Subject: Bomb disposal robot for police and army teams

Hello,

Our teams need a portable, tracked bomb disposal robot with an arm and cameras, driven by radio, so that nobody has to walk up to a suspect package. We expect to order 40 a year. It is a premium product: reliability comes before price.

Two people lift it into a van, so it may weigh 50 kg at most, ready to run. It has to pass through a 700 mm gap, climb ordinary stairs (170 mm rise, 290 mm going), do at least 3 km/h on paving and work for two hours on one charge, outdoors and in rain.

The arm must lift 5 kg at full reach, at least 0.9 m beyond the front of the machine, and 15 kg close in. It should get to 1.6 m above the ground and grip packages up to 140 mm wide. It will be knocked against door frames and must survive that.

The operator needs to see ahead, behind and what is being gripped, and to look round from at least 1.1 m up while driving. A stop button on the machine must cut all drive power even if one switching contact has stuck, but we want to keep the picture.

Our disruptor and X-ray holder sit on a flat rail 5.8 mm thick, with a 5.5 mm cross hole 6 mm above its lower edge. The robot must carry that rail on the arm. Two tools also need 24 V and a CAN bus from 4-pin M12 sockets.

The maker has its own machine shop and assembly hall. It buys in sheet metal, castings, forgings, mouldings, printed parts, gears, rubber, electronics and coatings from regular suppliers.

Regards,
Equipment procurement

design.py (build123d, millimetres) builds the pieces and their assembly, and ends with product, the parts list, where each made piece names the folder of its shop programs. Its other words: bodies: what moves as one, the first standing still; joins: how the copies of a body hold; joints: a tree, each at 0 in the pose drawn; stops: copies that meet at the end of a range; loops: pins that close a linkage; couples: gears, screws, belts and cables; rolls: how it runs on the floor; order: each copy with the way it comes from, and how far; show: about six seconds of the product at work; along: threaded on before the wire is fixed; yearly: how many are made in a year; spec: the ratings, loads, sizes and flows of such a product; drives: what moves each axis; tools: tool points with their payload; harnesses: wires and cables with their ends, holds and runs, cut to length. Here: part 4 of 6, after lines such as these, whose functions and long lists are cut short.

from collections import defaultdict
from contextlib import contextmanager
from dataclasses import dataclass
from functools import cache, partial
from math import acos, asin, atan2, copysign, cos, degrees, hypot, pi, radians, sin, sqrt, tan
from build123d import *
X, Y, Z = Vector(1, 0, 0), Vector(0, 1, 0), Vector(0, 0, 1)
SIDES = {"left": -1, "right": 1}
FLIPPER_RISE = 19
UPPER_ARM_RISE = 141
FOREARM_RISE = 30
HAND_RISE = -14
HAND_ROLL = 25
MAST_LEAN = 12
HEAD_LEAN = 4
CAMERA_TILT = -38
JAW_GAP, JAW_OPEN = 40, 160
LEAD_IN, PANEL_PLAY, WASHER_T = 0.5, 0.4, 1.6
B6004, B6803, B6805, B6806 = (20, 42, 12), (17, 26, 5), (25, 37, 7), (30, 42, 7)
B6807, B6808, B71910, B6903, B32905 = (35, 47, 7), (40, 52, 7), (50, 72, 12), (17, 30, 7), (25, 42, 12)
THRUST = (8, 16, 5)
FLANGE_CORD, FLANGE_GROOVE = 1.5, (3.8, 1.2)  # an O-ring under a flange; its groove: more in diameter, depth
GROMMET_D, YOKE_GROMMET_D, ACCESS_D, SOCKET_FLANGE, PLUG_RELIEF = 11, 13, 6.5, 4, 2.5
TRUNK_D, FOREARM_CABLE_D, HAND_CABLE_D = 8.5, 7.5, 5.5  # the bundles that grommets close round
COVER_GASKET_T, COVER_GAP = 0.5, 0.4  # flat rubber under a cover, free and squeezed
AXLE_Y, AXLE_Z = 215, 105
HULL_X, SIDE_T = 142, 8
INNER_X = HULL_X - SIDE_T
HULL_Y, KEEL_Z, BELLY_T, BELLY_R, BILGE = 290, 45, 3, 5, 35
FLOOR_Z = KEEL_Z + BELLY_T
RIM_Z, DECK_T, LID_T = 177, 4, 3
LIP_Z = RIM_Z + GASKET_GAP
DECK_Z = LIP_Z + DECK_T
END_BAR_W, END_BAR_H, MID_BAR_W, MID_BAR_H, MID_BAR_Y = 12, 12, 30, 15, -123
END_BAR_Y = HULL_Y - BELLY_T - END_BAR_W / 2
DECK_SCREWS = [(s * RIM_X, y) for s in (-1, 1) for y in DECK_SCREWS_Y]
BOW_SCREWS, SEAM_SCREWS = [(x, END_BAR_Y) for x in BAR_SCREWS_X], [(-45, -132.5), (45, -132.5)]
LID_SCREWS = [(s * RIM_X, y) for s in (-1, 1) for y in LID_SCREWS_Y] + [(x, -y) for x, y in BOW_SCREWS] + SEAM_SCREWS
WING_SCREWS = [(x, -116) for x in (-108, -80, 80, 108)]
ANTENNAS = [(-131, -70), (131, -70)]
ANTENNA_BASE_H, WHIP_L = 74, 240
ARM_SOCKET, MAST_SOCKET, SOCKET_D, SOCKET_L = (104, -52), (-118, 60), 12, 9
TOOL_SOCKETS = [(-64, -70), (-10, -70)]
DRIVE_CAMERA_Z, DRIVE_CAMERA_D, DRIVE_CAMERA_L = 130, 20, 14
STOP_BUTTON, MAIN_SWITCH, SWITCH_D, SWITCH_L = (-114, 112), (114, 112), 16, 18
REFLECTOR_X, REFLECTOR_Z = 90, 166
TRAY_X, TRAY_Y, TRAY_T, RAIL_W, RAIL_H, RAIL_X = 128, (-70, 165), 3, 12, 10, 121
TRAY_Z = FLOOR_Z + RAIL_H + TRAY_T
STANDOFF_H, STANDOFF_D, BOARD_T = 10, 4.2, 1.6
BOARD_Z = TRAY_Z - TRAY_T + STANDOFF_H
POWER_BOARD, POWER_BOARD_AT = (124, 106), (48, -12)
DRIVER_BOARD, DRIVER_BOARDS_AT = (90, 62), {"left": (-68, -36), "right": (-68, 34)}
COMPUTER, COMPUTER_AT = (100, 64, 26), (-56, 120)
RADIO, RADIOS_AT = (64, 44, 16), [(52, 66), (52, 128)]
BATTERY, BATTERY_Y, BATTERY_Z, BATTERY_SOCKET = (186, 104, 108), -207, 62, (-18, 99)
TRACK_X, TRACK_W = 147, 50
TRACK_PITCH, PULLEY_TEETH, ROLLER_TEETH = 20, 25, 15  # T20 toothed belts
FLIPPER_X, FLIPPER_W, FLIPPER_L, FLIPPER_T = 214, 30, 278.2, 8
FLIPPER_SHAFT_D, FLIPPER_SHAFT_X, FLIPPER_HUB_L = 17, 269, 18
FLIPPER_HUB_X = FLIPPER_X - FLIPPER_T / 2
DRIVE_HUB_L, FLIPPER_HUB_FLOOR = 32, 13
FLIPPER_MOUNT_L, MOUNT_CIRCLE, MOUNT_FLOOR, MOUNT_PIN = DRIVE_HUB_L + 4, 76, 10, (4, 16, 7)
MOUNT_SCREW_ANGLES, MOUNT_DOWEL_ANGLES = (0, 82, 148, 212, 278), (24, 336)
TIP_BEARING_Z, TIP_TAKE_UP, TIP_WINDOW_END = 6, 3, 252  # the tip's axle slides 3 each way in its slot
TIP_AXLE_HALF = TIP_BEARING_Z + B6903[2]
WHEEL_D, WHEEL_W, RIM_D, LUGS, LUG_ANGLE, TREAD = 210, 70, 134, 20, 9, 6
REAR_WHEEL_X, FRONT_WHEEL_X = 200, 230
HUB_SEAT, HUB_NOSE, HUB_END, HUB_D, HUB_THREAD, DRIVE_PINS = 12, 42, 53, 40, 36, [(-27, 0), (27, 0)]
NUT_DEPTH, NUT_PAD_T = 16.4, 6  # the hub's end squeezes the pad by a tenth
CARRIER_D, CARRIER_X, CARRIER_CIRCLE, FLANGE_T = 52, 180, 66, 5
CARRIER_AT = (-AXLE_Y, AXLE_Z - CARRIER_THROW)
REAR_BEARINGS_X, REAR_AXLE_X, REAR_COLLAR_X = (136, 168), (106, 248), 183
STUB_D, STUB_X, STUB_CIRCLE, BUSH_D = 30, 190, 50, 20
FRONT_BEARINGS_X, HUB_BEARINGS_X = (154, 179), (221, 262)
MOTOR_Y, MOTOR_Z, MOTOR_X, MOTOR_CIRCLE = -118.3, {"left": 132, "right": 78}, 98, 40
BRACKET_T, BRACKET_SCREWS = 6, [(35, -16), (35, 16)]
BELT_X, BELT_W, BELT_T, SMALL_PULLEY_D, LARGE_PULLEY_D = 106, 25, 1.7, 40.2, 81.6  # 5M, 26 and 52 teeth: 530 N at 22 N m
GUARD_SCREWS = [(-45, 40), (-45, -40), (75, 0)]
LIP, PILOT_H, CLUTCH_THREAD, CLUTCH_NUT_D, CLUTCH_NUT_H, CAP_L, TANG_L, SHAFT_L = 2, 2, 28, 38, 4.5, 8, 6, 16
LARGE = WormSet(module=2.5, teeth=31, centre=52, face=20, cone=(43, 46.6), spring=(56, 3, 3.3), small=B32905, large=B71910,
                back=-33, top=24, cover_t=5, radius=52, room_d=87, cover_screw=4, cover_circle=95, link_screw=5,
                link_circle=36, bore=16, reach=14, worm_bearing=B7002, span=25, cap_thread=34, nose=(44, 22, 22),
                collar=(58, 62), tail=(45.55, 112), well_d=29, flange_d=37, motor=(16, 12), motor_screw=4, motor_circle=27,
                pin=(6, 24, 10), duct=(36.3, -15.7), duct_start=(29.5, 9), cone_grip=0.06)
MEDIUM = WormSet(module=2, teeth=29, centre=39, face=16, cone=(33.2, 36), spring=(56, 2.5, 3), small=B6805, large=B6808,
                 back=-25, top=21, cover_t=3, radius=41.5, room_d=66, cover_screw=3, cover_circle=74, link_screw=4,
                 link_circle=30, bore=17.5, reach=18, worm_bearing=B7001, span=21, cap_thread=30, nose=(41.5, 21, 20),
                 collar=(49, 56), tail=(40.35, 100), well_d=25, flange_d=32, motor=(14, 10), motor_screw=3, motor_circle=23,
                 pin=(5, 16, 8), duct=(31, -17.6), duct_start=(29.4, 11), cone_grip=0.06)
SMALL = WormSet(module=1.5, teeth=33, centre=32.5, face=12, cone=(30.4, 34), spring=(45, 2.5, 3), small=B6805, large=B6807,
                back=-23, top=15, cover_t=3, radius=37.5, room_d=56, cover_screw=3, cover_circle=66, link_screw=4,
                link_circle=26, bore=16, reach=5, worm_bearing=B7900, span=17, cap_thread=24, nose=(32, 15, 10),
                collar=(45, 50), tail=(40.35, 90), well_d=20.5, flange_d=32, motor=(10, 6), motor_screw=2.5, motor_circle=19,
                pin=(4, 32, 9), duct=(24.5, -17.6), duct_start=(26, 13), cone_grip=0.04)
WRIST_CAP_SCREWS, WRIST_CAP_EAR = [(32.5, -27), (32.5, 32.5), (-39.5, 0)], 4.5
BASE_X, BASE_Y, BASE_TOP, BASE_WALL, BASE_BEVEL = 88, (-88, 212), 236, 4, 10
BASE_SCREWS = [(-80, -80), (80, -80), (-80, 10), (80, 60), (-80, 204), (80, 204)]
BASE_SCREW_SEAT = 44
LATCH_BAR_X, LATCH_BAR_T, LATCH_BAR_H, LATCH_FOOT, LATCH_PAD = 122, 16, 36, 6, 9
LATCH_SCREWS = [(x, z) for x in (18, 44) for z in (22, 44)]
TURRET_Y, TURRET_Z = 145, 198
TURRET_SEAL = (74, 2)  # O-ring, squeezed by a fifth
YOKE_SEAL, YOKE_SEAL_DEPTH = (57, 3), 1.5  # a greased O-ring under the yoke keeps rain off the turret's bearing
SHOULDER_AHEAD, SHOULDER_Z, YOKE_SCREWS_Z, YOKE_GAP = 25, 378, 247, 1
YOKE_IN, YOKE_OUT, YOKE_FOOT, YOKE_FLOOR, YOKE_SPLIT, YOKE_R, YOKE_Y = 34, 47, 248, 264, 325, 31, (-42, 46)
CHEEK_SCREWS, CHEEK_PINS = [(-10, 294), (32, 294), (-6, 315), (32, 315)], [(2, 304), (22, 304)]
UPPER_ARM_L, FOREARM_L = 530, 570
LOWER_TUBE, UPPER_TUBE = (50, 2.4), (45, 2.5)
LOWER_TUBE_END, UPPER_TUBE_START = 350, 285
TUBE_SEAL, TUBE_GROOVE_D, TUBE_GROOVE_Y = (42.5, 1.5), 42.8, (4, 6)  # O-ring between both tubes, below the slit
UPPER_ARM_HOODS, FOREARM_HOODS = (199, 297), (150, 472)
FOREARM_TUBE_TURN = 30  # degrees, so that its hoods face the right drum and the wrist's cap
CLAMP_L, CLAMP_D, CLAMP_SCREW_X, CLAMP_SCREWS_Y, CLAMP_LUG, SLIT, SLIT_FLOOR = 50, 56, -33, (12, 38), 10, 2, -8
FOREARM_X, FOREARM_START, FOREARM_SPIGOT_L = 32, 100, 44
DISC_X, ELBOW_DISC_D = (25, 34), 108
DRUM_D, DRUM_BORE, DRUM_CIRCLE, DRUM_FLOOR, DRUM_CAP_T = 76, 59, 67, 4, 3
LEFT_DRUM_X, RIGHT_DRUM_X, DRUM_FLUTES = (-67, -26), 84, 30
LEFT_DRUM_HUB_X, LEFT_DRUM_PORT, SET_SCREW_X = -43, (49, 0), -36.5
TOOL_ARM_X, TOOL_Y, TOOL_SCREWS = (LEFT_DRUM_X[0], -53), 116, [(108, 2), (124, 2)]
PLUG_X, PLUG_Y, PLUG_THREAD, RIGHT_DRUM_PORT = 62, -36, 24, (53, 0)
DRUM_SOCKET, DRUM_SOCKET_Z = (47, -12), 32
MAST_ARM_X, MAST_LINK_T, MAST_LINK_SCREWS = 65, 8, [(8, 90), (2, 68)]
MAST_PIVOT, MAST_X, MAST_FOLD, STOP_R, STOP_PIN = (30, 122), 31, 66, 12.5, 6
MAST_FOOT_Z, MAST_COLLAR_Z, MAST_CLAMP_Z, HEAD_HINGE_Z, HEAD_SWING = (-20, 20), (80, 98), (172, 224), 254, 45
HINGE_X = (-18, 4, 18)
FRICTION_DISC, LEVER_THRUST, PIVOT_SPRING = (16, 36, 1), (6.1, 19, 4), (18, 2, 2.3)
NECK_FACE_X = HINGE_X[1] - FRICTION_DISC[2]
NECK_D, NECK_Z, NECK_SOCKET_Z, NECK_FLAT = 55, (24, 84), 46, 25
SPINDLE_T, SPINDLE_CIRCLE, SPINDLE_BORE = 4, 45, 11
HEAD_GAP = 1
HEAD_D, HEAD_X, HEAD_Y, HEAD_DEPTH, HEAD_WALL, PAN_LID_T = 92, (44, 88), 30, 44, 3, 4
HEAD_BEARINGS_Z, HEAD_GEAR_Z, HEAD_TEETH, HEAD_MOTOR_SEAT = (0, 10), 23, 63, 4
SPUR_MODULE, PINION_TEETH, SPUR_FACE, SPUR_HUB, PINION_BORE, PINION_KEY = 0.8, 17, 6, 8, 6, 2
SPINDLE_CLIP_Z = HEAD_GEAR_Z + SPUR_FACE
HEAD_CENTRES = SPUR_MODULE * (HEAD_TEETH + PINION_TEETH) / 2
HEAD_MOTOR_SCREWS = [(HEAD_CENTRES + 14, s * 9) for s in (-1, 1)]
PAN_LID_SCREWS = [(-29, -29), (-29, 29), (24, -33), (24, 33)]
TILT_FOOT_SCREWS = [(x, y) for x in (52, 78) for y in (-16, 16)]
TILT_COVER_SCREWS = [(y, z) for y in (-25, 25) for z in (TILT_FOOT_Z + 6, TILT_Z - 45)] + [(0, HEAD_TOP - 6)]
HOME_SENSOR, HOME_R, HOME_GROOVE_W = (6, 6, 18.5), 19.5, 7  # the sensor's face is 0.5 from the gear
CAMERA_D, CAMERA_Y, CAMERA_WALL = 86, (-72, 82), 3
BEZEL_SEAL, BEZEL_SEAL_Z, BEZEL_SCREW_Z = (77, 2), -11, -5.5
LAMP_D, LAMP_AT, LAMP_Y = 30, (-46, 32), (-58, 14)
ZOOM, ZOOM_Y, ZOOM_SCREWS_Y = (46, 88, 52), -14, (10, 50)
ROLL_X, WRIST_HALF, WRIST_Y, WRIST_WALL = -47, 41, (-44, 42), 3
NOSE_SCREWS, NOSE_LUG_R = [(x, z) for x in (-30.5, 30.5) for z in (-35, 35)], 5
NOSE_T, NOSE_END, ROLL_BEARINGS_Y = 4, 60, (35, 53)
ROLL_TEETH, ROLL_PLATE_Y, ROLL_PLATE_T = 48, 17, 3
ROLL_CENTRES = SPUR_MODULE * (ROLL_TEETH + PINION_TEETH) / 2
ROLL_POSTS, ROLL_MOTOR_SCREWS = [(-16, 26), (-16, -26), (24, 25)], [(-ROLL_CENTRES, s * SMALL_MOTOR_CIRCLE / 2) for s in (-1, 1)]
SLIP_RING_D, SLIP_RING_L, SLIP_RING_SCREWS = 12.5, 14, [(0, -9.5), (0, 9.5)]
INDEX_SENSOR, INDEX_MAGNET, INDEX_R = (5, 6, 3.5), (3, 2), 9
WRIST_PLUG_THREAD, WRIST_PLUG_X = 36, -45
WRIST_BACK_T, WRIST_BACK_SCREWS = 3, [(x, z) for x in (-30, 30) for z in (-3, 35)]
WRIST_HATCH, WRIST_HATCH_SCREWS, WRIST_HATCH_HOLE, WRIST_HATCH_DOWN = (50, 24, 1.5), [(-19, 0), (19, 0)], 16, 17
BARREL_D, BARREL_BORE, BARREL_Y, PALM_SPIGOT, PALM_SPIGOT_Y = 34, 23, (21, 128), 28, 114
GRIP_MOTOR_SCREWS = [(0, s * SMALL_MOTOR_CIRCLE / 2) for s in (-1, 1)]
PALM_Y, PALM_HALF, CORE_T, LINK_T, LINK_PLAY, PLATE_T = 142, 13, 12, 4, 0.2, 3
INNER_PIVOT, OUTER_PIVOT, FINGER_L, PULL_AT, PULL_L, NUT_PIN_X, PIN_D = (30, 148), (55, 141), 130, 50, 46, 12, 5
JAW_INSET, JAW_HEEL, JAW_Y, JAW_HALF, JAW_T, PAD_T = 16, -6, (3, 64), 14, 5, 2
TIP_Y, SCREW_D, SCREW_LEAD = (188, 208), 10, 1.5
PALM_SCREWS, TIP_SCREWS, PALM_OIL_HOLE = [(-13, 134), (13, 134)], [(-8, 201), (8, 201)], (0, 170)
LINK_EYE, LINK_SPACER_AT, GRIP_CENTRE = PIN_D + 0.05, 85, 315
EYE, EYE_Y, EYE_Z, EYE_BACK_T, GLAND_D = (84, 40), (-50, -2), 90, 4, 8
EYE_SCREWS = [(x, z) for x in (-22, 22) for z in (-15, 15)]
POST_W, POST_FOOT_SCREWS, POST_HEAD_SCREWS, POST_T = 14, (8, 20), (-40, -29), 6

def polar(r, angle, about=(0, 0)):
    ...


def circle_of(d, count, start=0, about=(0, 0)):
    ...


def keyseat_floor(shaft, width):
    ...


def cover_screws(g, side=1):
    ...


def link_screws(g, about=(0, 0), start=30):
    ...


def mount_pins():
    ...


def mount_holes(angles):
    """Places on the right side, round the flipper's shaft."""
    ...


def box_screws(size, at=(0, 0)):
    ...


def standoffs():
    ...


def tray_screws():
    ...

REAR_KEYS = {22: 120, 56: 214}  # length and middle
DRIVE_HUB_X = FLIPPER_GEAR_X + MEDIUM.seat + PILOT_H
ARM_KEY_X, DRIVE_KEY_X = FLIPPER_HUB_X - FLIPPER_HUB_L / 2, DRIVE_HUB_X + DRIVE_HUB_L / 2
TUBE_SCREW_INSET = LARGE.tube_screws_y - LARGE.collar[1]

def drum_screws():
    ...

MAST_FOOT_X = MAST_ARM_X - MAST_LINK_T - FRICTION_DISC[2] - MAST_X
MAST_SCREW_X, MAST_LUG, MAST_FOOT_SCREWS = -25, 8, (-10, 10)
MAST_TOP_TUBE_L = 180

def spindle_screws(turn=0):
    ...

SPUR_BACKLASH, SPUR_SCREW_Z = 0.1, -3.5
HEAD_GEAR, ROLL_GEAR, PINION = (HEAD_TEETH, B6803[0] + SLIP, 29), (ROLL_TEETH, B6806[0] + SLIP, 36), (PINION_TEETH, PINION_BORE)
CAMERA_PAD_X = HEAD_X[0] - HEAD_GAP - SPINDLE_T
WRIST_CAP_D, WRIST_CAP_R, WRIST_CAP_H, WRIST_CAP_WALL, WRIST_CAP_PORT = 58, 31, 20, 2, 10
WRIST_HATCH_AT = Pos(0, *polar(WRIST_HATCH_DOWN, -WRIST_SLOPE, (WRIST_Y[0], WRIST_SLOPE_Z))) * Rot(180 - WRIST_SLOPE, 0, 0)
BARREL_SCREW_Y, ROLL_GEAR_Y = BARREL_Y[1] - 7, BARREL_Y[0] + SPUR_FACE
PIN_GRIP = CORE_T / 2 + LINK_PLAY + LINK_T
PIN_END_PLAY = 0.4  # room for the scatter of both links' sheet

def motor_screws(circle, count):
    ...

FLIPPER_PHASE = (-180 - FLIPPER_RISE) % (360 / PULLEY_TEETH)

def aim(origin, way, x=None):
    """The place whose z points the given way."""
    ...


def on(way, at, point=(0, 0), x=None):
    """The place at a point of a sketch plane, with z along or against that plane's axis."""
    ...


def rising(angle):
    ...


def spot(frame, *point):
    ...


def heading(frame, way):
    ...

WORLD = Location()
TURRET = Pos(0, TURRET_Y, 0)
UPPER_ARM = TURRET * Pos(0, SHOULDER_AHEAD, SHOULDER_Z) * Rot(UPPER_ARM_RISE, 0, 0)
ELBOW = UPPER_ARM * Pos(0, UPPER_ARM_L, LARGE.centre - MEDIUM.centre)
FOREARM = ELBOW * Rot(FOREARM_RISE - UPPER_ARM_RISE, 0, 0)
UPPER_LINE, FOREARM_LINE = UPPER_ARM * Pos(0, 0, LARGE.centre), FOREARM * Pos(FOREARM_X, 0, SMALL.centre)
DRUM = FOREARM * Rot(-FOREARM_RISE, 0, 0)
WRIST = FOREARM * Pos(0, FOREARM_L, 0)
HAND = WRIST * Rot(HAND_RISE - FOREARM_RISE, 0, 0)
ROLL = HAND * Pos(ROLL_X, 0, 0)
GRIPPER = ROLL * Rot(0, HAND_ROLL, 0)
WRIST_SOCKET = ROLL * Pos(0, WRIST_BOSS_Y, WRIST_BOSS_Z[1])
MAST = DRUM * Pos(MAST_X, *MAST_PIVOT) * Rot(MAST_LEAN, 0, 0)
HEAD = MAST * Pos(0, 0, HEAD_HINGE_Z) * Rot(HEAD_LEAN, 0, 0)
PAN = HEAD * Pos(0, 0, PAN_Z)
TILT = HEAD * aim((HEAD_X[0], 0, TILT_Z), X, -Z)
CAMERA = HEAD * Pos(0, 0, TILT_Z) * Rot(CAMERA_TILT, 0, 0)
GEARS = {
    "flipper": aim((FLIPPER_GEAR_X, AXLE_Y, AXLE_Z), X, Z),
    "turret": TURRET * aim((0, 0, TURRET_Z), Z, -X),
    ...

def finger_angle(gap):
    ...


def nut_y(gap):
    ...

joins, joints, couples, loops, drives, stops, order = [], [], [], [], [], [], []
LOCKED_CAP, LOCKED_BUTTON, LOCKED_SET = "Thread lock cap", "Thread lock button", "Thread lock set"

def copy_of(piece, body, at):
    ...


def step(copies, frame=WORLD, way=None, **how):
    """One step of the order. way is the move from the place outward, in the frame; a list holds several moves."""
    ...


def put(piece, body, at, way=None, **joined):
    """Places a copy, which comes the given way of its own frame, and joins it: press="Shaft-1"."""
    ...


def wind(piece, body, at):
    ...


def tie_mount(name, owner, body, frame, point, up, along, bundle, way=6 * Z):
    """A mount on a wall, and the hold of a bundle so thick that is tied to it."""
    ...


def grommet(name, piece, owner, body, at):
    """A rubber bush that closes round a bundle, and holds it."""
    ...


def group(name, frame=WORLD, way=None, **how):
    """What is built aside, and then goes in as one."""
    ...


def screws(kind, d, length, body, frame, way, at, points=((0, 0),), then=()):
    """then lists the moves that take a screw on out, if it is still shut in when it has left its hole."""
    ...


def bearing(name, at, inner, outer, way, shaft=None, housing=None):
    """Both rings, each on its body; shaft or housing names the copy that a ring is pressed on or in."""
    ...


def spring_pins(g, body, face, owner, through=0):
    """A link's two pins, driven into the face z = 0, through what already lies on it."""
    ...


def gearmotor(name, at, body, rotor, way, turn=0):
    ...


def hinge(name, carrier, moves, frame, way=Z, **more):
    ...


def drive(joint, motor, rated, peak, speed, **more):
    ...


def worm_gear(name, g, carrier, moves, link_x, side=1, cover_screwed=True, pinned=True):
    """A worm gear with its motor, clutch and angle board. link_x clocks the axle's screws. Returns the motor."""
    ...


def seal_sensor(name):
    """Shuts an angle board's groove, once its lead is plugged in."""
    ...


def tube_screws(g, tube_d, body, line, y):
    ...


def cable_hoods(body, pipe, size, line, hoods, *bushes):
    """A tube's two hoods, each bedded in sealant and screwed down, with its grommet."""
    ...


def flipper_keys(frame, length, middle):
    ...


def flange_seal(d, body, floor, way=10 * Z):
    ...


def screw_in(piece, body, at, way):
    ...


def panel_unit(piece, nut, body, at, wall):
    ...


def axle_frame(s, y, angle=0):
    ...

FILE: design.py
def build_hull():
    belly = put("Belly", "hull", WORLD)
    sides = [put(f"{name.capitalize()} hull side", "hull", Pos(s * HULL_X, 0, 0), 20 * s * X, weld=belly)
             for name, s in SIDES.items()]
    for piece, y in (("End bar", -END_BAR_Y), ("End bar", END_BAR_Y), ("Middle bar", MID_BAR_Y)):
        bar = put(piece, "hull", Pos(0, y, RIM_Z), 30 * Z)
        joins.extend([bar, other, "weld"] for other in sides + [belly] * (piece == "End bar"))
    for s in SIDES.values():
        put("Tray rail", "hull", Pos(s * RAIL_X, 0, FLOOR_Z), 140 * Z, weld=belly)
    for s in SIDES.values():
        panel_unit("Driving camera", DRIVE_CAMERA_D, "hull", on(s * Y, s * HULL_Y, (0, DRIVE_CAMERA_Z)), BELLY_T)
        put("Reflector", "hull", on(-Y, -HULL_Y, (s * REFLECTOR_X, REFLECTOR_Z)), 10 * Z, glue=belly)
    panel_unit("Stop button", SWITCH_D, "hull", on(-Y, -HULL_Y, STOP_BUTTON), BELLY_T)
    panel_unit("Main switch", SWITCH_D, "hull", on(-Y, -HULL_Y, MAIN_SWITCH), BELLY_T)
    for name, x in (("left", -60), ("back", 60)):
        tie_mount(name, belly, "hull", WORLD, (x, BELLY_T - HULL_Y, 152), Y, X, 3, 40 * Z)
    tie_mount("stern", belly, "hull", WORLD, (MAIN_SWITCH[0], BELLY_T - HULL_Y, 142), Y, Z, 2, 40 * Z)
    for name, y, z, bundle in (("corner", -195, 169, 3), ("side", -50, 158, 3), ("mains", -88, 146, 8), ("wall", 75, 112, 3)):
        tie_mount(name, sides[1], "hull", WORLD, (INNER_X, y, z), -X, Y, bundle)


def build_rear_drive(name, s):
    frame, body, rotor = axle_frame(s, -AXLE_Y, 180), f"{name} rear axle", f"{name} drive rotor"
    eccentric = aim((0, *CARRIER_AT), s * X, Z)
    flange_seal(CARRIER_D, "hull", eccentric * Pos(0, 0, HULL_X - FLANGE_GROOVE[1]))
    with group(f"{name} carrier", frame, 60 * Z):
        carrier = put("Rear carrier", "hull", eccentric)
        bearing("6004", frame * Pos(0, 0, REAR_BEARINGS_X[0]), body, "hull", -20 * Z, housing=carrier)
        put("Bearing spacer", body, frame * Pos(0, 0, REAR_BEARINGS_X[0] + B6004[2]), 40 * Z)
        bearing("6004", frame * Pos(0, 0, REAR_BEARINGS_X[1]), body, "hull", 20 * Z, housing=carrier)
    for point in circle_of(CARRIER_CIRCLE, 4, 45):
        put("Washer M5", "hull", eccentric * Pos(*point, HULL_X + FLANGE_T), 10 * Z)
    screws(LOCKED_CAP, 5, 14, "hull", eccentric, Z, HULL_X + FLANGE_T + 1, circle_of(CARRIER_CIRCLE, 4, 45))
    put("Rear axle", body, frame, 90 * Z)
    for length, x in REAR_KEYS.items():
        put(f"Key 6x{length}", body, frame * Pos(keyseat_floor(B6004[0], 6), 0, x), 10 * X)
    pulley = put("Axle pulley", body, frame, -40 * Z)
    put("Large washer", body, frame * on(-Z, BELT_X - 0.5), 10 * Z)
    screws(LOCKED_BUTTON, 6, 16, body, frame, -Z, BELT_X - 2.5)
    seat_at = aim((s * MOTOR_X, MOTOR_Y, MOTOR_Z[name]), s * X, Y)
    with group(f"{name} drive", WORLD, [-22 * s * X, 90 * Y, 140 * Z]):
        put("Motor bracket", "hull", seat_at)
        motor = gearmotor("Drive", seat_at, "hull", rotor, -40 * Z)
        screws("Countersunk", 5, 16, "hull", seat_at, Z, BRACKET_T, motor_screws(MOTOR_CIRCLE, 4))
        # The key drives it, and retaining compound keeps it on
        pinion = put("Motor pulley", rotor, seat_at * Pos(0, 0, BELT_X - MOTOR_X), 40 * Z, glue=motor[1])
    screws(LOCKED_CAP, 6, 20, "hull", seat_at, -Z, INNER_X - MOTOR_X - 12, BRACKET_SCREWS,
           then=[-25 * Z, 30 * X, 140 * s * Y])
    belt = wind("Drive belt", "hull", aim((s * BELT_X, -AXLE_Y, AXLE_Z), s * X, (0, MOTOR_Y + AXLE_Y, MOTOR_Z[name] - AXLE_Z)))
    hinge(f"{name} drive", "hull", body, Pos(s * CARRIER_X, -AXLE_Y, AXLE_Z), -X)
    hinge(rotor, "hull", rotor, Pos(seat_at.position), -X)
    couples.append({"follows": rotor, "drive": f"{name} drive", "between": [pinion, pulley], "belt": belt})
    drive(f"{name} drive", motor, 22, 45, 546, brake=True)


def build_flipper_drive():
    frame, gear = axle_frame(1, AXLE_Y, FLIPPER_RISE), GEARS["flipper"]
    hub, (d, length, depth) = frame * Pos(0, 0, DRIVE_HUB_X), MOUNT_PIN
    with group("flipper gear", WORLD, 130 * Z):
        motor = worm_gear("flipper", MEDIUM, "hull", "flippers", rising(FLIPPER_RISE), cover_screwed=False)
        seal_sensor("flipper")
        put("Flipper drive hub", "flippers", hub, 12 * Z)
        screws(LOCKED_CAP, 4, 20, "flippers", hub, Z, FLIPPER_HUB_FLOOR, link_screws(MEDIUM), then=[20 * Z])
        for point in mount_pins():
            put(f"Spring pin {d}x{length}", "hull", gear * Pos(*point, MEDIUM.top - depth), 15 * Z, press="Medium housing-1")
        mount = put("Flipper gear mount", "hull", gear * Pos(0, 0, MEDIUM.outside), 40 * Z)
        screws("Cap", 3, 20, "hull", gear, Z, MEDIUM.outside + MOUNT_FLOOR, cover_screws(MEDIUM), then=[25 * Z])
    for point in mount_holes(MOUNT_SCREW_ANGLES):
        put("Sealing washer", "hull", on(X, HULL_X, point), 10 * Z)
    screws(LOCKED_CAP, 6, 20, "hull", WORLD, X, HULL_X + 1, mount_holes(MOUNT_SCREW_ANGLES))
    # The gear is set true on a mandrel through both stubs' seats; then the dowels' holes are reamed.
    for point in mount_holes(MOUNT_DOWEL_ANGLES):
        dowel = put("Dowel 6x16", "hull", on(X, HULL_X - 16, point), 20 * Z, press=mount)
        joins.append([dowel, "Right hull side-1", "press"])
    with group("flipper shaft", WORLD, 430 * X):
        put("Flipper shaft", "flippers", frame)
        flipper_keys(frame, DRIVE_HUB_L, DRIVE_KEY_X)
    hinge("flipper", "hull", "flippers", frame, range=[-45 - FLIPPER_RISE, 170 - FLIPPER_RISE])
    drive("flipper", motor, 110, 150, 20, brake=True)


def build_electrics():
    with group("tray", WORLD, [-2 * X, 140 * Z]):
        tray = put("Tray", "hull", Pos(0, 0, TRAY_Z - TRAY_T))
        for point in standoffs():
            put("Standoff", "hull", Pos(*point, TRAY_Z - TRAY_T), -15 * Z, press=tray)
        put("Power board", "hull", Pos(*POWER_BOARD_AT, BOARD_Z), 20 * Z)
        for at in DRIVER_BOARDS_AT.values():
            put("Driver board", "hull", Pos(*at, BOARD_Z), 20 * Z)
        screws("Button", 3, 6, "hull", WORLD, Z, BOARD_Z + BOARD_T, standoffs())
        for piece, size, at in (("Computer", COMPUTER, COMPUTER_AT), ("Command radio", RADIO, RADIOS_AT[0]),
                                ("Video radio", RADIO, RADIOS_AT[1])):
            put(piece, "hull", Pos(*at, TRAY_Z), 30 * Z)
            screws("Button", 3, 6, "hull", WORLD, Z, TRAY_Z + 3, box_screws(size, at))
    screws("Button", 4, 12, "hull", WORLD, Z, TRAY_Z, tray_screws())


def build_wheel(name, body, frame, hub):
    for point in DRIVE_PINS:
        put("Spring pin 6x20", body, frame * Pos(*point, HUB_SEAT - 10), 50 * Z, press=hub)
    with group(name, frame, 60 * Z):
        rim = put("Wheel rim", body, frame)
        tyre = put("Tyre", body, frame * Pos(0, 0, WHEEL_W / 2), -80 * Z, glue=rim)
    with group(f"{name} nut", frame, 35 * Z):
        nut = put("Wheel nut", body, frame * Pos(0, 0, HUB_NOSE))
        put("Nut pad", body, frame * on(-Z, HUB_NOSE + NUT_DEPTH), 20 * Z, glue=nut)
    return tyre


def build_running_gear(name, s):
    """One side's track, flipper and wheels. Returns the wheels with their tyres."""
    rear, front, swung = axle_frame(s, -AXLE_Y, 180), axle_frame(s, AXLE_Y), axle_frame(s, AXLE_Y, FLIPPER_RISE)
    axle, idler, tip, wheel = (f"{name} {what}" for what in ("rear axle", "front pulley", "tip roller", "front wheel"))
    flange_seal(STUB_D, "hull", front * Pos(0, 0, HULL_X - FLANGE_GROOVE[1]), 140 * Z)
    with group(f"{name} stub", front, 150 * Z):
        stub = put("Front stub", "hull", front)
        put("Flipper bush", "hull", front * on(Z, STUB_X), 25 * Z, press=stub)
        put("Shaft O-ring", "hull", front * Pos(0, 0, STUB_X - 15.9), -50 * Z)
        put("Flipper bush", "hull", front * on(-Z, INNER_X), 25 * Z, press=stub)
    screws(LOCKED_CAP, 5, 12, "hull", front, Z, HULL_X + FLANGE_T, circle_of(STUB_CIRCLE, 4, 45))
    # The track slides on with both its pulleys; the rear carrier then tensions it.
    with group(f"{name} track", front, 130 * Z):
        front_pulley = put("Front pulley", idler, front)
        for x, way in zip(FRONT_BEARINGS_X, (-20 * Z, 35 * Z)):
            bearing("6806", front * Pos(0, 0, x), "hull", idler, way, housing=front_pulley)
        rear_pulley = put("Rear pulley", axle, rear, 60 * Z)
        track = wind("Track", "hull", aim((s * (TRACK_X + TRACK_W / 2), -AXLE_Y, AXLE_Z), X, Y))
    put("Circlip", "hull", front * Pos(0, 0, FRONT_BEARINGS_X[1] + B6806[2] + 0.05), 90 * Z)
    rear_hub = put("Rear hub", axle, rear, 60 * Z)
    put("Large washer", axle, rear * Pos(0, 0, REAR_AXLE_X[1] + 0.5), 10 * Z)
    screws(LOCKED_BUTTON, 6, 16, axle, rear, Z, REAR_AXLE_X[1] + 2.5)
    guard_at = aim((s * HULL_X, 0, AXLE_Z), s * X, Y)
    put("Track guard", "hull", guard_at, 70 * Z)
    screws(LOCKED_CAP, 5, 12, "hull", guard_at, Z, 5, GUARD_SCREWS)

    arm_at = aim((s * FLIPPER_X, AXLE_Y, AXLE_Z), X, rising(FLIPPER_RISE))
    tip_at = arm_at * Pos(FLIPPER_L, 0, 0) * Rot(0, 0, (180 + FLIPPER_PHASE * PULLEY_TEETH) / ROLLER_TEETH)
    flipper_keys(swung, FLIPPER_HUB_L, ARM_KEY_X)
    # Arm, front hub and belt slide on together, the belt on to the front pulley.
    with group(f"{name} flipper", swung, 90 * Z):
        arm = put("Flipper arm", "flippers", arm_at)
        spring_pins(MEDIUM, "flippers", swung * on(-Z, FLIPPER_HUB_X), arm)
        put("Flipper hub", "flippers", swung * on(-Z, FLIPPER_HUB_X), 12 * Z)
        screws(LOCKED_CAP, 4, 20, "flippers", swung, -Z, FLIPPER_HUB_X - FLIPPER_HUB_FLOOR, link_screws(MEDIUM))
        screws(LOCKED_CAP, 4, 25, "flippers", arm_at, -X, FLIPPER_L - B6903[0] / 2 - 25, then=[20 * s * Z])
        rollers, halves = [], {"inner": tip_at * on(-s * Z, 0), "outer": tip_at * on(s * Z, 0)}
        for half, at in halves.items():
            put("Tip spacer", "flippers", at * Pos(0, 0, FLIPPER_T / 2), 10 * Z)
            with group(f"{name} {half} tip roller", at, 15 * Z):
                rollers.append(put("Tip roller", tip, at))
                bearing("6903", at * Pos(0, 0, TIP_BEARING_Z), "flippers", tip, 15 * Z, housing=rollers[-1])
        put("Tip axle", "flippers", halves["outer"], 35 * Z)
        put("Small washer", "flippers", halves["inner"] * Pos(0, 0, TIP_AXLE_HALF), 10 * Z)
        screws(LOCKED_BUTTON, 6, 16, "flippers", halves["inner"], Z, TIP_AXLE_HALF + 2)
        belt = wind("Flipper belt", "flippers", arm_at)
        put("Shaft spacer", "flippers", front * Pos(0, 0, FLIPPER_X + FLIPPER_T / 2), 20 * Z)
        with group(f"{name} front hub", front, 30 * Z):
            front_hub = put("Front hub", wheel, front)
            for x, way in zip(HUB_BEARINGS_X, (-20 * Z, 30 * Z)):
                bearing("6903", front * Pos(0, 0, x), "flippers", wheel, way, housing=front_hub)
    put("Small washer", "flippers", front * Pos(0, 0, FLIPPER_SHAFT_X), 20 * Z)
    screws(LOCKED_BUTTON, 6, 16, "flippers", front, Z, FLIPPER_SHAFT_X + 2)

    hinge(idler, "hull", idler, Pos(s * FRONT_BEARINGS_X[1], AXLE_Y, AXLE_Z), -X)
    hinge(tip, "flippers", tip, tip_at, -Z)
    hinge(wheel, "flippers", wheel, Pos(s * FRONT_WHEEL_X, AXLE_Y, AXLE_Z), -X)
    couples.extend([{"follows": idler, "drive": f"{name} drive", "between": [front_pulley, rear_pulley], "belt": track},
                    {"follows": tip, "drive": idler, "between": [rollers[0], front_pulley], "belt": belt},
                    {"follows": wheel, "drive": tip, "between": [front_hub, rollers[1]], "belt": belt}])
    return [[f"{name} drive", build_wheel(f"{name} rear wheel", axle, rear * Pos(0, 0, REAR_WHEEL_X), rear_hub)],
            [wheel, build_wheel(wheel, wheel, front * Pos(0, 0, FRONT_WHEEL_X), front_hub)]]


def build_deck():
    put("Hull gasket", "hull", Pos(0, 0, RIM_Z), 40 * Z)
    with group("deck", WORLD, 60 * Z):
        deck = put("Deck", "hull", Pos(0, 0, LIP_Z))
        for point in BASE_SCREWS:
            put("Clinch nut", "hull", on(-Z, LIP_Z, point), 10 * Z, press=deck)
        for piece, point in (("Power socket", ARM_SOCKET), ("Socket", MAST_SOCKET)):
            panel_unit(piece, SOCKET_D, "hull", Pos(*point, DECK_Z), DECK_T)
        for point in ANTENNAS:
            screw_in("Antenna base", "hull", Pos(*point, DECK_Z), 20 * Z)
    screws("Button", 4, 12, "hull", WORLD, Z, DECK_Z, DECK_SCREWS)
    screws("Button", 4, 10, "hull", WORLD, Z, DECK_Z, BOW_SCREWS)
    put("Base gasket", "hull", Pos(0, 0, DECK_Z), 40 * Z)
    with group("arm base", WORLD, 90 * Z):
        put("Arm base", "hull", Pos(0, 0, DECK_Z))
        for point in TOOL_SOCKETS:
            screw_in("Tool socket", "hull", Pos(*point, BASE_TOP), 15 * Z)
        put("Turret O-ring", "hull", GEARS["turret"] * Pos(0, 0, LARGE.outside + 0.4 * TURRET_SEAL[1]), -50 * Z)
        with group("turret gear", WORLD, -70 * Z):
            motor = worm_gear("turret", LARGE, "hull", "turret", X, cover_screwed=False)
            seal_sensor("turret")
        screws("Countersunk", 4, 20, "hull", GEARS["turret"], Z, BASE_TOP - TURRET_Z, cover_screws(LARGE))
        put("Latch bar", "hull", Pos(0, BASE_Y[0], DECK_Z), -45 * Y)
        screws("Button", 4, 10, "hull", Pos(0, BASE_Y[0], DECK_Z), -Y, -4, LATCH_SCREWS)
    screws("Cap", 6, 55, "hull", WORLD, Z, DECK_Z + BASE_SCREW_SEAT, BASE_SCREWS, then=[15 * Z])
    for point in WING_SCREWS:
        put("Wing screw", "hull", Pos(*point, DECK_Z + LATCH_FOOT), 55 * Z)
    hinge("turret", "hull", "turret", GEARS["turret"], range=[-180, 180])
    drive("turret", motor, 50, 80, 20, brake=True)


def build_battery():
    put("Battery cradle", "hull", Pos(0, BATTERY_Y, BATTERY_Z), 140 * Z, glue="Belly-1")
    put("Battery", "hull", Pos(0, BATTERY_Y, BATTERY_Z), 130 * Z)
    with group("battery lid", WORLD, 40 * Z):
        lid = put("Battery lid", "hull", Pos(0, 0, LIP_Z))
        put("Battery pad", "hull", on(-Z, LIP_Z, (0, BATTERY_Y)), 10 * Z, glue=lid)
    screws("Button", 4, 10, "hull", WORLD, Z, LIP_Z + LID_T, LID_SCREWS)


def build_shoulder():
    axis = (SHOULDER_AHEAD, SHOULDER_Z)
    put("Yoke O-ring", "hull", TURRET * Pos(0, 0, BASE_TOP + (YOKE_GAP - YOKE_SEAL_DEPTH) / 2), 15 * Z)
    yoke = put("Yoke", "turret", TURRET, 30 * Z)
    screws(LOCKED_CAP, 5, 30, "turret", TURRET, Z, YOKE_SCREWS_Z, link_screws(LARGE))
    tie_mount("yoke", yoke, "turret", TURRET, (0, 0, YOKE_FLOOR), Z, Y, TRUNK_D)
    put("Yoke grommet", "turret", TURRET * on(-X, -YOKE_OUT, axis), 15 * Z, press=yoke)
    upright = {"at": spot(UPPER_ARM), "axis": list(X), "angle": 90 - UPPER_ARM_RISE}
    with group("shoulder gear", TURRET, [2.5 * X, 140 * Z], turn=upright):
        motor = worm_gear("shoulder", LARGE, "upper arm", "turret", Y, pinned=False)
        lower = put("Lower arm tube", "upper arm", UPPER_LINE * Pos(0, LARGE.collar[1], 0), 170 * Y, glue="Large housing-2")
        tube_screws(LARGE, LOWER_TUBE[0], "upper arm", UPPER_LINE, LARGE.tube_screws_y)
        cable_hoods("upper arm", lower, LOWER_TUBE, UPPER_LINE, UPPER_ARM_HOODS, "Trunk grommet", "Trunk grommet")
        seal_sensor("shoulder")
        put("Shoulder spacer", "turret", TURRET * on(-X, -LARGE.seat, axis), 20 * Z)
    spring_pins(LARGE, "turret", TURRET * on(-X, -LARGE.seat - PILOT_H, axis), "Large axle-2", YOKE_OUT - LARGE.seat)
    screws(LOCKED_BUTTON, 5, 20, "turret", TURRET, -X, 3 - YOKE_OUT, link_screws(LARGE, axis))
    for point in CHEEK_PINS:
        put("Spring pin 6x20", "turret", TURRET * on(X, YOKE_OUT - 10, point), 15 * Z, press=yoke)
    with group("yoke cheek", TURRET, 30 * X):
        cheek = put("Yoke cheek", "turret", TURRET)
        put("Shoulder bush", "turret", TURRET * on(-X, YOKE_OUT, axis), -30 * Z, press=cheek)
    screws("Cap", 5, 16, "turret", TURRET, X, YOKE_OUT + 8, CHEEK_SCREWS)
    hinge("shoulder", "turret", "upper arm", UPPER_ARM, X, range=[-UPPER_ARM_RISE, 180 - UPPER_ARM_RISE])
    drive("shoulder", motor, 172, 250, 12, brake=True)


def build_upper_arm():
    line, lower = UPPER_LINE, "Lower arm tube-1"
    tie_mount("root", lower, "upper arm", line, (0, 120, -LOWER_TUBE[0] / 2), -Z, Y, TRUNK_D)
    clamp_at = line * on(Y, LOWER_TUBE_END - CLAMP_L)
    put("Arm clamp", "upper arm", clamp_at, 60 * Z, clamp=lower)
    with group("elbow gear", line, 80 * Y):
        motor = worm_gear("elbow", MEDIUM, "upper arm", "forearm", heading(FOREARM, Y))
        put("Upper arm tube", "upper arm", line * Pos(0, UPPER_TUBE_START, 0), -160 * Y, clamp=lower, glue="Medium housing-2")
        tube_screws(MEDIUM, UPPER_TUBE[0], "upper arm", line, UPPER_ARM_L - MEDIUM.tube_screws_y)
        put("Tube O-ring", "upper arm", line * on(Y, UPPER_TUBE_START + sum(TUBE_GROOVE_Y) / 2), -10 * Z)
    seal_sensor("elbow")
    screws("Cap", 5, 16, "upper arm", clamp_at, -Y, 2 - CLAMP_LUG, [(CLAMP_SCREW_X, z) for z in CLAMP_SCREWS_Y])
    folded = UPPER_ARM_RISE - 170 - FOREARM_RISE
    # Within their ranges, the controller keeps arm and mast off the hull and the ground
    hinge("elbow", "upper arm", "forearm", ELBOW, X, range=[folded, folded + 270])
    drive("elbow", motor, 85, 125, 15, brake=True)


def build_forearm():
    body, line, clocked = "forearm", FOREARM_LINE, FOREARM_LINE * Rot(0, -FOREARM_TUBE_TURN, 0)
    root = put("Forearm root", body, FOREARM, 30 * X)
    drum = put("Right drum", body, DRUM, 30 * X)
    screws(LOCKED_CAP, 4, 20, body, FOREARM, X, DISC_X[1] + DRUM_FLOOR, link_screws(MEDIUM))
    put("Drum plug", body, DRUM * on(-Y, PLUG_Y, (PLUG_X, 0)), 30 * Z)
    grommet("drum seal", "Elbow cable seal", drum, body, DRUM * on(X, DISC_X[1] + DRUM_FLOOR))
    grommet("drum port", "Drum grommet", drum, body, DRUM * on(Y, DRUM_D / 2, RIGHT_DRUM_PORT))
    screw_in("Socket", body, DRUM * Pos(*DRUM_SOCKET, DRUM_SOCKET_Z), 14 * Z)
    with group("left drum", FOREARM, -30 * X):
        tie_mount("duct", put("Left drum", body, FOREARM), body, FOREARM, (TOOL_ARM_X[1] - 2, 35, 0), -X, Y, TRUNK_D)
    screws(LOCKED_SET, 8, 16, body, FOREARM, -Z, -MEDIUM.bore / 2 - 16.3, [(SET_SCREW_X, 0)], then=[-16 * Z])
    screws(LOCKED_SET, 6, 10, body, FOREARM, Y, MEDIUM.small[0] / 2 + 10, [(SET_SCREW_X, 0)], then=[16 * Y])
    with group("tool clamp", FOREARM, 60 * Z):
        put("Tool clamp", body, FOREARM)
        screws("Button", 5, 25, body, FOREARM, X, TOOL_ARM_X[1] + 28, [(TOOL_Y, 16)])
    screws("Button", 5, 25, body, FOREARM, -X, TOOL_ARM_X[0], TOOL_SCREWS)
    with group("wrist gear", line, 55 * Y):
        motor = worm_gear("wrist", SMALL, body, "hand", heading(HAND, Y), side=-1)
        pipe = put("Forearm tube", body, clocked * Pos(0, FOREARM_START, 0), -150 * Y, glue="Small housing-1")
        tube_screws(SMALL, UPPER_TUBE[0], body, line, FOREARM_L - SMALL.tube_screws_y)
        cable_hoods(body, pipe, UPPER_TUBE, clocked, FOREARM_HOODS, "Drum grommet", "Wrist grommet")
        seal_sensor("wrist")
    joins.append([pipe, root, "glue"])
    tube_screws(SMALL, UPPER_TUBE[0], body, line, FOREARM_START + TUBE_SCREW_INSET)
    straight = FOREARM_RISE - HAND_RISE
    hinge("wrist", body, "hand", WRIST, X, range=[straight - 120, straight + 110])
    drive("wrist", motor, 28, 45, 25, brake=True)

def build_gripper():
    body, nut_at = "gripper", GRIPPER * Pos(0, nut_y(JAW_GAP), 0)
    spindle, spread = GRIPPER * on(Y, 0), finger_angle(JAW_GAP)
    put("Palm", body, GRIPPER)
    motor = gearmotor("Grip", spindle * Pos(0, 0, PALM_SPIGOT_Y), body, "grip screw", -30 * Z)
    screws("Cap", 2, 10, body, GRIPPER, Y, PALM_SPIGOT_Y + 6, GRIP_MOTOR_SCREWS)

    def thrust_bearing(at, way):
        step([copy_of("Thrust bearing seat", body, at), copy_of("Thrust bearing runner", "grip screw", at * on(-Z, THRUST[2]))],
             GRIPPER, way)

    thrust_bearing(GRIPPER * on(Y, PALM_Y - THRUST[2]), 30 * Y)
    pulls = {}
    with group("grip screw", GRIPPER, 40 * Y):
        nut = put("Grip nut", "grip nut", nut_at)
        for name, s in SIDES.items():
            x, y = polar(PULL_AT, 90 - spread, INNER_PIVOT)
            at = nut_at * Pos(s * NUT_PIN_X, 0, 0) * Rot(0, 0, -s * degrees(atan2(x - NUT_PIN_X, y - nut_y(JAW_GAP))))
            put("Pull link", f"{name} pull link", at, 20 * Y)
            put("Dowel 5x24", "grip nut", at * Pos(0, 0, -12), 30 * Z, press=nut)
            pulls[name] = at
        screw = put("Lead screw", "grip screw", spindle, 60 * Z)
    thrust_bearing(GRIPPER * on(-Y, TIP_Y[0] + THRUST[2]), 25 * Y)
    put("Palm tip", body, GRIPPER, 25 * Y)
    travel = [round(nut_y(gap) - nut_y(JAW_GAP), 2) for gap in (0, JAW_OPEN)]
    joints.append({"name": "grip", "type": "slide", "on": body, "moves": "grip nut", "at": spot(nut_at),
                   "axis": heading(GRIPPER, Y), "range": travel})
    hinge("grip screw", body, "grip screw", spindle * Pos(0, 0, PALM_Y), -Z)
    couples.append({"follows": "grip screw", "drive": "grip", "ratio": 360 / SCREW_LEAD, "between": [screw, nut]})
    # The gearmotor's 2.6 and 4 N m and 630 degrees a second, at the nut; it closes with the rated force at most.
    drive("grip", motor, 2400, 3690, 2.6)

    for name, s in SIDES.items():
        inner, outer, jaw, pull = (f"{name} {what}" for what in ("inner link", "outer link", "jaw", "pull link"))
        inner_at, outer_at = (GRIPPER * Pos(s * x, y, 0) * Rot(0, 0, -s * spread) for x, y in (INNER_PIVOT, OUTER_PIVOT))
        knuckle, crank = Pos(0, FINGER_L, 0), inner_at * Pos(0, PULL_AT, 0)
        jaw_at = inner_at * knuckle * Rot(0, 0, s * spread) * Rot(0, 90 - 90 * s, 0)
        for layer in (-1, 1):
            lift = Pos(0, 0, layer * (PIN_GRIP - LINK_T / 2))
            put("Inner finger link", inner, inner_at * lift, 15 * layer * Z)
            put("Outer finger link", outer, outer_at * lift, 15 * layer * Z)
        spacer_at = inner_at * Pos(0, LINK_SPACER_AT, 0)
        put("Link spacer", inner, spacer_at, 70 * Y)
        for layer in (-1, 1):
            screws("Button", 3, 8, inner, spacer_at, layer * Z, layer * PIN_GRIP)
        with group(jaw, GRIPPER, 40 * Y):
            finger = put("Jaw", jaw, jaw_at)
            put("Jaw pad", jaw, jaw_at * on(X, -JAW_INSET), -10 * Z, glue=finger)
        for owner, at in ((body, inner_at), (body, outer_at), (jaw, inner_at * knuckle), (jaw, outer_at * knuckle),
                          (inner, crank)):
            put("Finger pin", owner, at, 35 * Z)
            put("E-clip", owner, at * on(-Z, -PIN_GRIP - PIN_END_PLAY, x=-Y), -8 * X)
        hinge(inner, body, inner, inner_at)
        hinge(outer, body, outer, outer_at)
        hinge(jaw, inner, jaw, inner_at * knuckle)
        hinge(pull, "grip nut", pull, pulls[name])
        loops.extend({"between": pair, "at": spot(at), "axis": heading(at, Z)}
                     for pair, at in (([pull, inner], crank), ([outer, jaw], outer_at * knuckle)))
    for layer in (-1, 1):
        put("Palm plate", body, GRIPPER * Rot(0, 90 - 90 * layer, 0) * Pos(0, 0, PALM_HALF), 15 * Z)
        screws("Cap", 3, 10, body, GRIPPER, layer * Z, layer * (PALM_HALF + PLATE_T), PALM_SCREWS + TIP_SCREWS)


def build_hand():
    body, plate_back = "hand", ROLL_PLATE_Y - ROLL_PLATE_T
    put("Wrist disc", body, HAND * on(X, 0), -30 * Z)
    put("Wrist body", body, ROLL, -20 * X)
    screws(LOCKED_CAP, 4, 30, body, ROLL, -X, WRIST_HALF - WRIST_WALL, link_screws(SMALL))
    grommet("seal", "Cable seal", "Wrist body-1", body, ROLL * on(-X, WRIST_HALF - WRIST_WALL))
    put("Wrist back", body, ROLL, -20 * Y, glue="Wrist body-1")  # flange sealant, metal on metal
    screws("Button", 3, 8, body, ROLL, -Y, WRIST_Y[0] - WRIST_BACK_T, WRIST_BACK_SCREWS)
    screw_in("Socket", body, WRIST_SOCKET, 14 * Z)
    with group("roll drive", ROLL, 90 * Y):
        nose = put("Wrist nose", body, ROLL, glue="Wrist body-1")  # flange sealant, metal on metal
        for y, way in zip(ROLL_BEARINGS_Y, (-15 * Z, 15 * Z)):
            bearing("6806", ROLL * on(Y, y), "gripper", body, way, housing=nose)
        with group("gripper", GRIPPER, 50 * Y):
            build_gripper()
            barrel = put("Barrel", "gripper", GRIPPER, -100 * Y)
            for s in SIDES.values():
                screws("Button", 4, 8, "gripper", GRIPPER, s * X, s * BARREL_D / 2, [(BARREL_SCREW_Y, 0)])
            driver = put("Slip ring driver", "gripper", GRIPPER * on(Y, BARREL_Y[0] + 1), -15 * Z, glue=barrel)
            put("Index magnet", "gripper", GRIPPER * on(Y, BARREL_Y[0] + 1, (INDEX_R - 0.5, 0)), -10 * Z, glue=driver)
        gear_at, turn = GRIPPER * on(-Y, ROLL_GEAR_Y), -HAND_ROLL * ROLL_TEETH / PINION_TEETH
        gear = put("Roll gear", "gripper", gear_at, 25 * Z)
        screws("Set", 4, 4, "gripper", gear_at, Y, B6806[0] / 2 + 4, [(0, SPUR_SCREW_Z)])
        screws(LOCKED_SET, 4, 6, "gripper", gear_at, -Y, -ROLL_GEAR[2] / 2, [(0, SPUR_SCREW_Z)])
        for point in ROLL_POSTS:
            put("Hex spacer", body, ROLL * on(-Y, WRIST_Y[1], point), 30 * Z)
        shaft = ROLL * on(Y, plate_back, (-ROLL_CENTRES, 0), -X)
        with group("roll motor", ROLL, -30 * Y):
            plate = put("Roll plate", body, ROLL * on(-Y, ROLL_PLATE_Y))
            ring_at = ROLL * on(Y, plate_back)
            ring = [copy_of("Slip ring", body, ring_at), copy_of("Slip ring rotor", "gripper", ring_at)]
            step(ring, ring_at, -20 * Z)
            joins.append([ring[1], driver, "glue"])
            screws("Cap", 2, 5, body, ROLL, -Y, plate_back - 2, SLIP_RING_SCREWS)
            motor = gearmotor("Roll", shaft, body, "roll pinion", -25 * Z, turn)
            screws("Cap", 2, 6, body, ROLL, Y, ROLL_PLATE_Y, ROLL_MOTOR_SCREWS)
            # The key drives it, and retaining compound keeps it on
            pinion = put("Pinion", "roll pinion", shaft * Pos(0, 0, BARREL_Y[0] - plate_back) * Rot(0, 0, turn), 15 * Z,
                         glue=motor[1])
            put("Index sensor", body, ROLL * on(Y, ROLL_PLATE_Y, (INDEX_R, 0)), 15 * Z, glue=plate)
        screws("Button", 3, 8, body, ROLL, -Y, plate_back, ROLL_POSTS)
    screws("Cap", 3, 10, body, ROLL, Y, WRIST_Y[1] + NOSE_T, NOSE_SCREWS)
    put("Straight plug", body, WRIST_SOCKET * Pos(0, 0, SOCKET_FLANGE), 14 * Z)
    with group("wrist camera", ROLL, 30 * Z):
        case = put("Wrist camera case", body, ROLL * Pos(0, 0, EYE_Z))
        put("Wrist camera window", body, ROLL * on(-Y, EYE_Y[1], (0, EYE_Z)), -10 * Z, glue=case)
        put("Wrist camera", body, ROLL * on(-Y, EYE_Y[1] - 4, (0, EYE_Z)), 50 * Z, glue=case)
        put("Wrist camera gasket", body, ROLL * on(-Y, EYE_Y[0], (0, EYE_Z)), 10 * Z)
        back_at = ROLL * on(-Y, EYE_Y[0] - COVER_GAP, (0, EYE_Z))
        put("Wrist camera back", body, back_at, 10 * Z)
        screws("Cap", 3, 10, body, back_at, Z, EYE_BACK_T, EYE_SCREWS)
        put("Cable gland", body, back_at * Pos(0, 0, EYE_BACK_T), 10 * Z)
        put("Camera post", body, ROLL, -10 * Z)
        screws("Button", 4, 12, body, ROLL, -Z, EYE_Z - EYE[1] / 2 - POST_T, [(0, y) for y in POST_HEAD_SCREWS])
    screws("Button", 4, 12, body, ROLL, Z, WRIST_HALF + POST_T, [(0, y) for y in POST_FOOT_SCREWS])
    hinge("roll pinion", body, "roll pinion", shaft)
    couples.append({"follows": "roll pinion", "drive": "wrist roll", "ratio": -ROLL_TEETH / PINION_TEETH,
                    "between": [pinion, gear]})
    drive("wrist roll", motor, 8, 12, 60, brake=True)


def head_drive(name, case_at, frame, turning, fixed):
    """The case of pan or tilt, which goes on its spindle with bearings and motor; then the spindle's gear."""
    shaft = frame * Pos(HEAD_CENTRES, 0, HEAD_GEAR_Z - 1)
    with group(f"{name} case", frame, 50 * Z):
        case = put(f"{name.capitalize()} case", turning, case_at)
        for z, way in zip(HEAD_BEARINGS_Z, (-25 * Z, 40 * Z)):
            bearing("6803", frame * Pos(0, 0, z), fixed, turning, way, housing=case)
        motor = gearmotor("Head", shaft, turning, f"{name} pinion", 45 * Z)
        screws("Cap", 3, 20, turning, frame, Z, HEAD_GEAR_Z - 3, HEAD_MOTOR_SCREWS)
        # The key drives it, and retaining compound keeps it on
        pinion = put("Pinion", f"{name} pinion", shaft * Pos(0, 0, 1), 25 * Z, glue=motor[1])
        put("Home sensor", turning, frame * Pos(-HOME_R, 0, HEAD_MOTOR_SEAT), 45 * Z, glue=case)
    gear = put("Head gear", fixed, frame * Pos(0, 0, HEAD_GEAR_Z), 35 * Z)
    screws(LOCKED_SET, 4, 8, fixed, frame, Y, SPINDLE_BORE / 2 + 8.3, [(0, HEAD_GEAR_Z + SPUR_SCREW_Z)], then=[32 * Y])
    put("Spindle circlip", fixed, frame * Pos(0, 0, SPINDLE_CLIP_Z + 0.05), 20 * Z)
    wall = HEAD_D / 2 if name == "pan" else HEAD_Y
    put("Blanking plug", turning, frame * on(Y, wall, (0, HEAD_GEAR_Z + SPUR_SCREW_Z)), 10 * Z, press=case)
    hinge(f"{name} pinion", turning, f"{name} pinion", shaft)
    couples.append({"follows": f"{name} pinion", "drive": name, "between": [pinion, gear],
                    "ratio": (1 if name == "pan" else -1) * HEAD_TEETH / PINION_TEETH})
    drive(name, motor, 2, 3.5, 45)


def build_mast():
    link_plate = put("Mast link", "forearm", DRUM, 60 * Z)
    put("Large washer", "forearm", DRUM * on(X, RIGHT_DRUM_X, MAST_LINK_SCREWS[0]), 10 * Z)
    put("Washer", "forearm", DRUM * on(X, RIGHT_DRUM_X + 2, MAST_LINK_SCREWS[0]), 10 * Z)
    screws("Button", 6, 30, "forearm", DRUM, X, RIGHT_DRUM_X + 2 + WASHER_T, MAST_LINK_SCREWS[:1])
    screws("Cap", 6, 20, "forearm", DRUM, X, MAST_ARM_X + 13, MAST_LINK_SCREWS[1:])
    with group("mast", MAST, [-6 * X, 60 * Z]):
        foot = put("Mast foot", "mast", MAST)
        fold_pin = put("Stop pin", "mast", MAST * on(X, MAST_FOOT_X - 7, (0, STOP_R)), 15 * Z, press=foot)
        fold_disc = put("Friction disc", "mast", MAST * on(X, MAST_FOOT_X), 10 * Z, glue=foot)
        lower = put("Lower mast tube", "mast", MAST * Pos(0, 0, MAST_FOOT_Z[0]) * Rot(0, 0, -90) * Rot(90, 0, 0), 50 * Y,
                    clamp=foot)
        screws("Cap", 4, 12, "mast", MAST, -Y, 2 - MAST_LUG, [(MAST_SCREW_X, z) for z in MAST_FOOT_SCREWS])
        collar_at = MAST * Pos(0, 0, MAST_COLLAR_Z[0]) * Rot(0, 0, -90)
        put("Mast collar", "mast", collar_at, 25 * Z, clamp=lower)
        upper = put("Upper mast tube", "mast", MAST * Pos(0, 0, MAST_CLAMP_Z[1] - 6 - MAST_TOP_TUBE_L) * Rot(90, 0, 0),
                    70 * Y, clamp=lower)
        screws("Cap", 4, 12, "mast", collar_at, -Y, 2 - MAST_LUG, [(MAST_SCREW_X, (MAST_COLLAR_Z[1] - MAST_COLLAR_Z[0]) / 2)])
        top = put("Mast top", "mast", MAST * Pos(0, 0, HEAD_HINGE_Z), 55 * Z, clamp=upper)
        screws("Cap", 4, 12, "mast", MAST, -Y, 2 - MAST_LUG, [(MAST_SCREW_X, MAST_CLAMP_Z[0] + 15)])
    put("Washer M8", "mast", DRUM * on(X, MAST_ARM_X, MAST_PIVOT), 10 * Z)
    put("Pivot spring", "mast", DRUM * on(-X, MAST_ARM_X + 2 + PIVOT_SPRING[2], MAST_PIVOT), -10 * Z)
    screws(LOCKED_CAP, 8, 22, "mast", DRUM, X, MAST_ARM_X + 2 + PIVOT_SPRING[2], [MAST_PIVOT])
    hinge("mast fold", "forearm", "mast", MAST, X, range=[-MAST_FOLD, 0], holds_by=[fold_disc, link_plate])
    hinge("head bracket", "mast", "neck", HEAD, X, range=[-HEAD_SWING, HEAD_SWING], holds_by=["Friction disc-2", top])
    hinge("pan", "neck", "head", PAN, range=[-180, 180])
    level_view = -MAST_LEAN - HEAD_LEAN - CAMERA_TILT
    hinge("tilt", "head", "camera", TILT, range=[level_view - 90, level_view + 90])

    with group("head", HEAD, [-6 * X, 60 * Z]):
        neck = put("Neck", "neck", HEAD)
        swing_pin = put("Stop pin", "neck", HEAD * on(X, NECK_FACE_X - 7, (0, -STOP_R)), 15 * Z, press=neck)
        put("Friction disc", "neck", HEAD * on(X, NECK_FACE_X, x=-Y), 10 * Z, glue=neck)
        screw_in("Socket", "neck", HEAD * on(-Y, -NECK_FLAT, (0, NECK_SOCKET_Z)), 20 * Z)
        tie_mount("throat", neck, "neck", HEAD, (0, 17.6, 58), -Y, Z, 3, [6 * Z, 40 * X])
        put("Head spindle", "neck", PAN, 10 * Z)
        screws("Countersunk", 3, 10, "neck", PAN, Z, -HEAD_GAP, spindle_screws())
        head_drive("pan", PAN, PAN, "head", "neck")
        with group("tilt", HEAD, 30 * Z):
            build_camera()
            head_drive("tilt", HEAD, TILT, "head", "camera")
            tie_mount("case", "Tilt case-1", "head", HEAD, (80, 20, TILT_COVER_SCREWS[1][1]), -Y, Z, 3)
            lid = put("Pan lid", "head", PAN * Pos(0, 0, HEAD_DEPTH), -10 * Z)
            joins.extend([lid, case, "glue"] for case in ("Tilt case-1", "Pan case-1"))  # flange sealant
            tie_mount("lid", lid, "head", PAN, (36, 0, HEAD_DEPTH), -Z, X, 3)
            screws("Countersunk", 3, 10, "head", PAN, -Z, HEAD_DEPTH, TILT_FOOT_SCREWS)
        screws("Countersunk", 3, 10, "head", PAN, Z, HEAD_DEPTH + PAN_LID_T, PAN_LID_SCREWS)
        put("Tilt gasket", "head", HEAD * on(X, HEAD_X[1]), 10 * Z)
        put("Tilt cover", "head", HEAD * on(X, HEAD_X[1] + COVER_GAP), 10 * Z)
        screws("Button", 3, 8, "head", HEAD, X, HEAD_X[1] + COVER_GAP + 2, TILT_COVER_SCREWS)
        close_camera()
    # On its needle bearing the lever clamps with 4 kN, which holds 19 N m, and a slip of the head can't undo it.
    put("Lever bearing", "neck", HEAD * on(X, HINGE_X[2]), 10 * Z)
    put("Clamp lever", "neck", HEAD * on(X, HINGE_X[2] + LEVER_THRUST[2], x=-Z), 40 * Z)
    stops.extend({"joint": "mast fold", "at": end, "between": [fold_pin, link_plate]} for end in (-MAST_FOLD, 0))
    stops.extend({"joint": "head bracket", "at": end, "between": [swing_pin, top]} for end in (-HEAD_SWING, HEAD_SWING))


def build_camera():
    body, spindle = "camera", TILT
    shell = put("Camera shell", body, CAMERA)
    for point in spindle_screws(-CAMERA_TILT):
        put("Insert", body, CAMERA * on(X, CAMERA_PAD_X, point), 15 * Z, press=shell)
    put("Head spindle", body, spindle, 15 * Z)
    screws("Countersunk", 3, 10, body, spindle, Z, -HEAD_GAP, spindle_screws())
    tie_mount("shell", shell, body, CAMERA, (8, CAMERA_Y[0] + CAMERA_WALL, 0), Y, X, 3, 160 * Z)


def close_camera():
    body, shell = "camera", "Camera shell-1"
    put("Lamp", body, CAMERA * on(-Y, LAMP_Y[1], LAMP_AT), -110 * Z, glue=shell)
    put("Zoom camera", body, CAMERA, 110 * Y)
    screws("Cap", 3, 10, body, CAMERA, -Z, -ZOOM[2] / 2 - 6, [(0, y) for y in ZOOM_SCREWS_Y], then=[-10 * Z, -70 * X])
    front = CAMERA * on(Y, CAMERA_Y[1])
    with group("bezel", front, 25 * Z):
        bezel = put("Camera bezel", body, front)
        put("Bezel O-ring", body, front * Pos(0, 0, BEZEL_SEAL_Z), -10 * Z)
        put("Camera window", body, front * Pos(0, 0, 3), 10 * Z, glue=bezel)
    for s in (-1, 1):
        screws("Countersunk", 3, 6, body, front, s * Y, s * CAMERA_D / 2, [(0, BEZEL_SCREW_Z)])


def close_up():
    """What goes on once the cables are drawn in."""
    put("Drum gasket", "forearm", DRUM * on(X, RIGHT_DRUM_X), 15 * Z)
    for at in (DRUM * on(X, RIGHT_DRUM_X + COVER_GAP), FOREARM * on(-X, LEFT_DRUM_X[0])):
        put("Drum cap", "forearm", at, 15 * Z)
        screws("Countersunk", 3, 10, "forearm", at, Z, DRUM_CAP_T, drum_screws())
    put("Wrist plug", "hand", ROLL * on(-X, WRIST_PLUG_X), 15 * Z)
    put("Wrist hatch", "hand", ROLL * WRIST_HATCH_AT, 15 * Z, glue="Wrist body-1")  # flange sealant, metal on metal
    screws("Button", 3, 6, "hand", ROLL * WRIST_HATCH_AT, Z, WRIST_HATCH[2], WRIST_HATCH_SCREWS)
    cap = put("Wrist cap", "forearm", WRIST_CAP, 15 * Z, glue="Small housing-1")  # flange sealant, metal on metal
    screws("Button", 3, 8, "forearm", WRIST_CAP, Z, WRIST_CAP_WALL, WRIST_CAP_SCREWS)
    grommet("cap", "Wrist grommet", cap, "forearm", WRIST_CAP * on(Y, WRIST_CAP_R, (0, WRIST_CAP_PORT)))
    for piece, point in (("Power plug", ARM_SOCKET), ("Straight plug", MAST_SOCKET)):
        put(piece, "hull", Pos(*point, DECK_Z + SOCKET_FLANGE), 20 * Z)
    put("Angled plug", "forearm", DRUM * on(Z, DRUM_SOCKET_Z + SOCKET_FLANGE, DRUM_SOCKET, -Y), 14 * Z)
    put("Angled plug", "neck", HEAD * on(-Y, -NECK_FLAT - SOCKET_FLANGE, (0, NECK_SOCKET_Z), -Z), 20 * Z)
    for point in ANTENNAS:
        put("Antenna", "hull", Pos(*point, DECK_Z + ANTENNA_BASE_H), 15 * Z)


WRIST_CAP = WRIST * on(X, FOREARM_X - SMALL.back, x=Z)

build_hull()
for side_name, sign in reversed(SIDES.items()):
    build_rear_drive(side_name, sign)
build_electrics()
build_flipper_drive()
wheels = [wheel for side_name, sign in SIDES.items() for wheel in build_running_gear(side_name, sign)]
build_deck()
build_battery()
build_shoulder()
build_upper_arm()
build_forearm()
hinge("wrist roll", "hand", "gripper", ROLL * Pos(0, NOSE_END, 0), Y)
build_hand()
build_mast()
close_up()


# ---------------------------------------------------------------- Pieces: material and finish

AL6061, AL7075, AL5052 = "aluminium 6061-T6", "aluminium 7075-T6", "aluminium 5052-H32"
STEEL, STAINLESS, BRONZE = "alloy steel 42CrMo4", "stainless steel 303", "phosphor bronze"
BLACK, OLIVE, NYLON, RUBBER = "#1b1c20 anodised aluminium", "#2c352b paint", "#1b1c20 plastic", "black rubber"
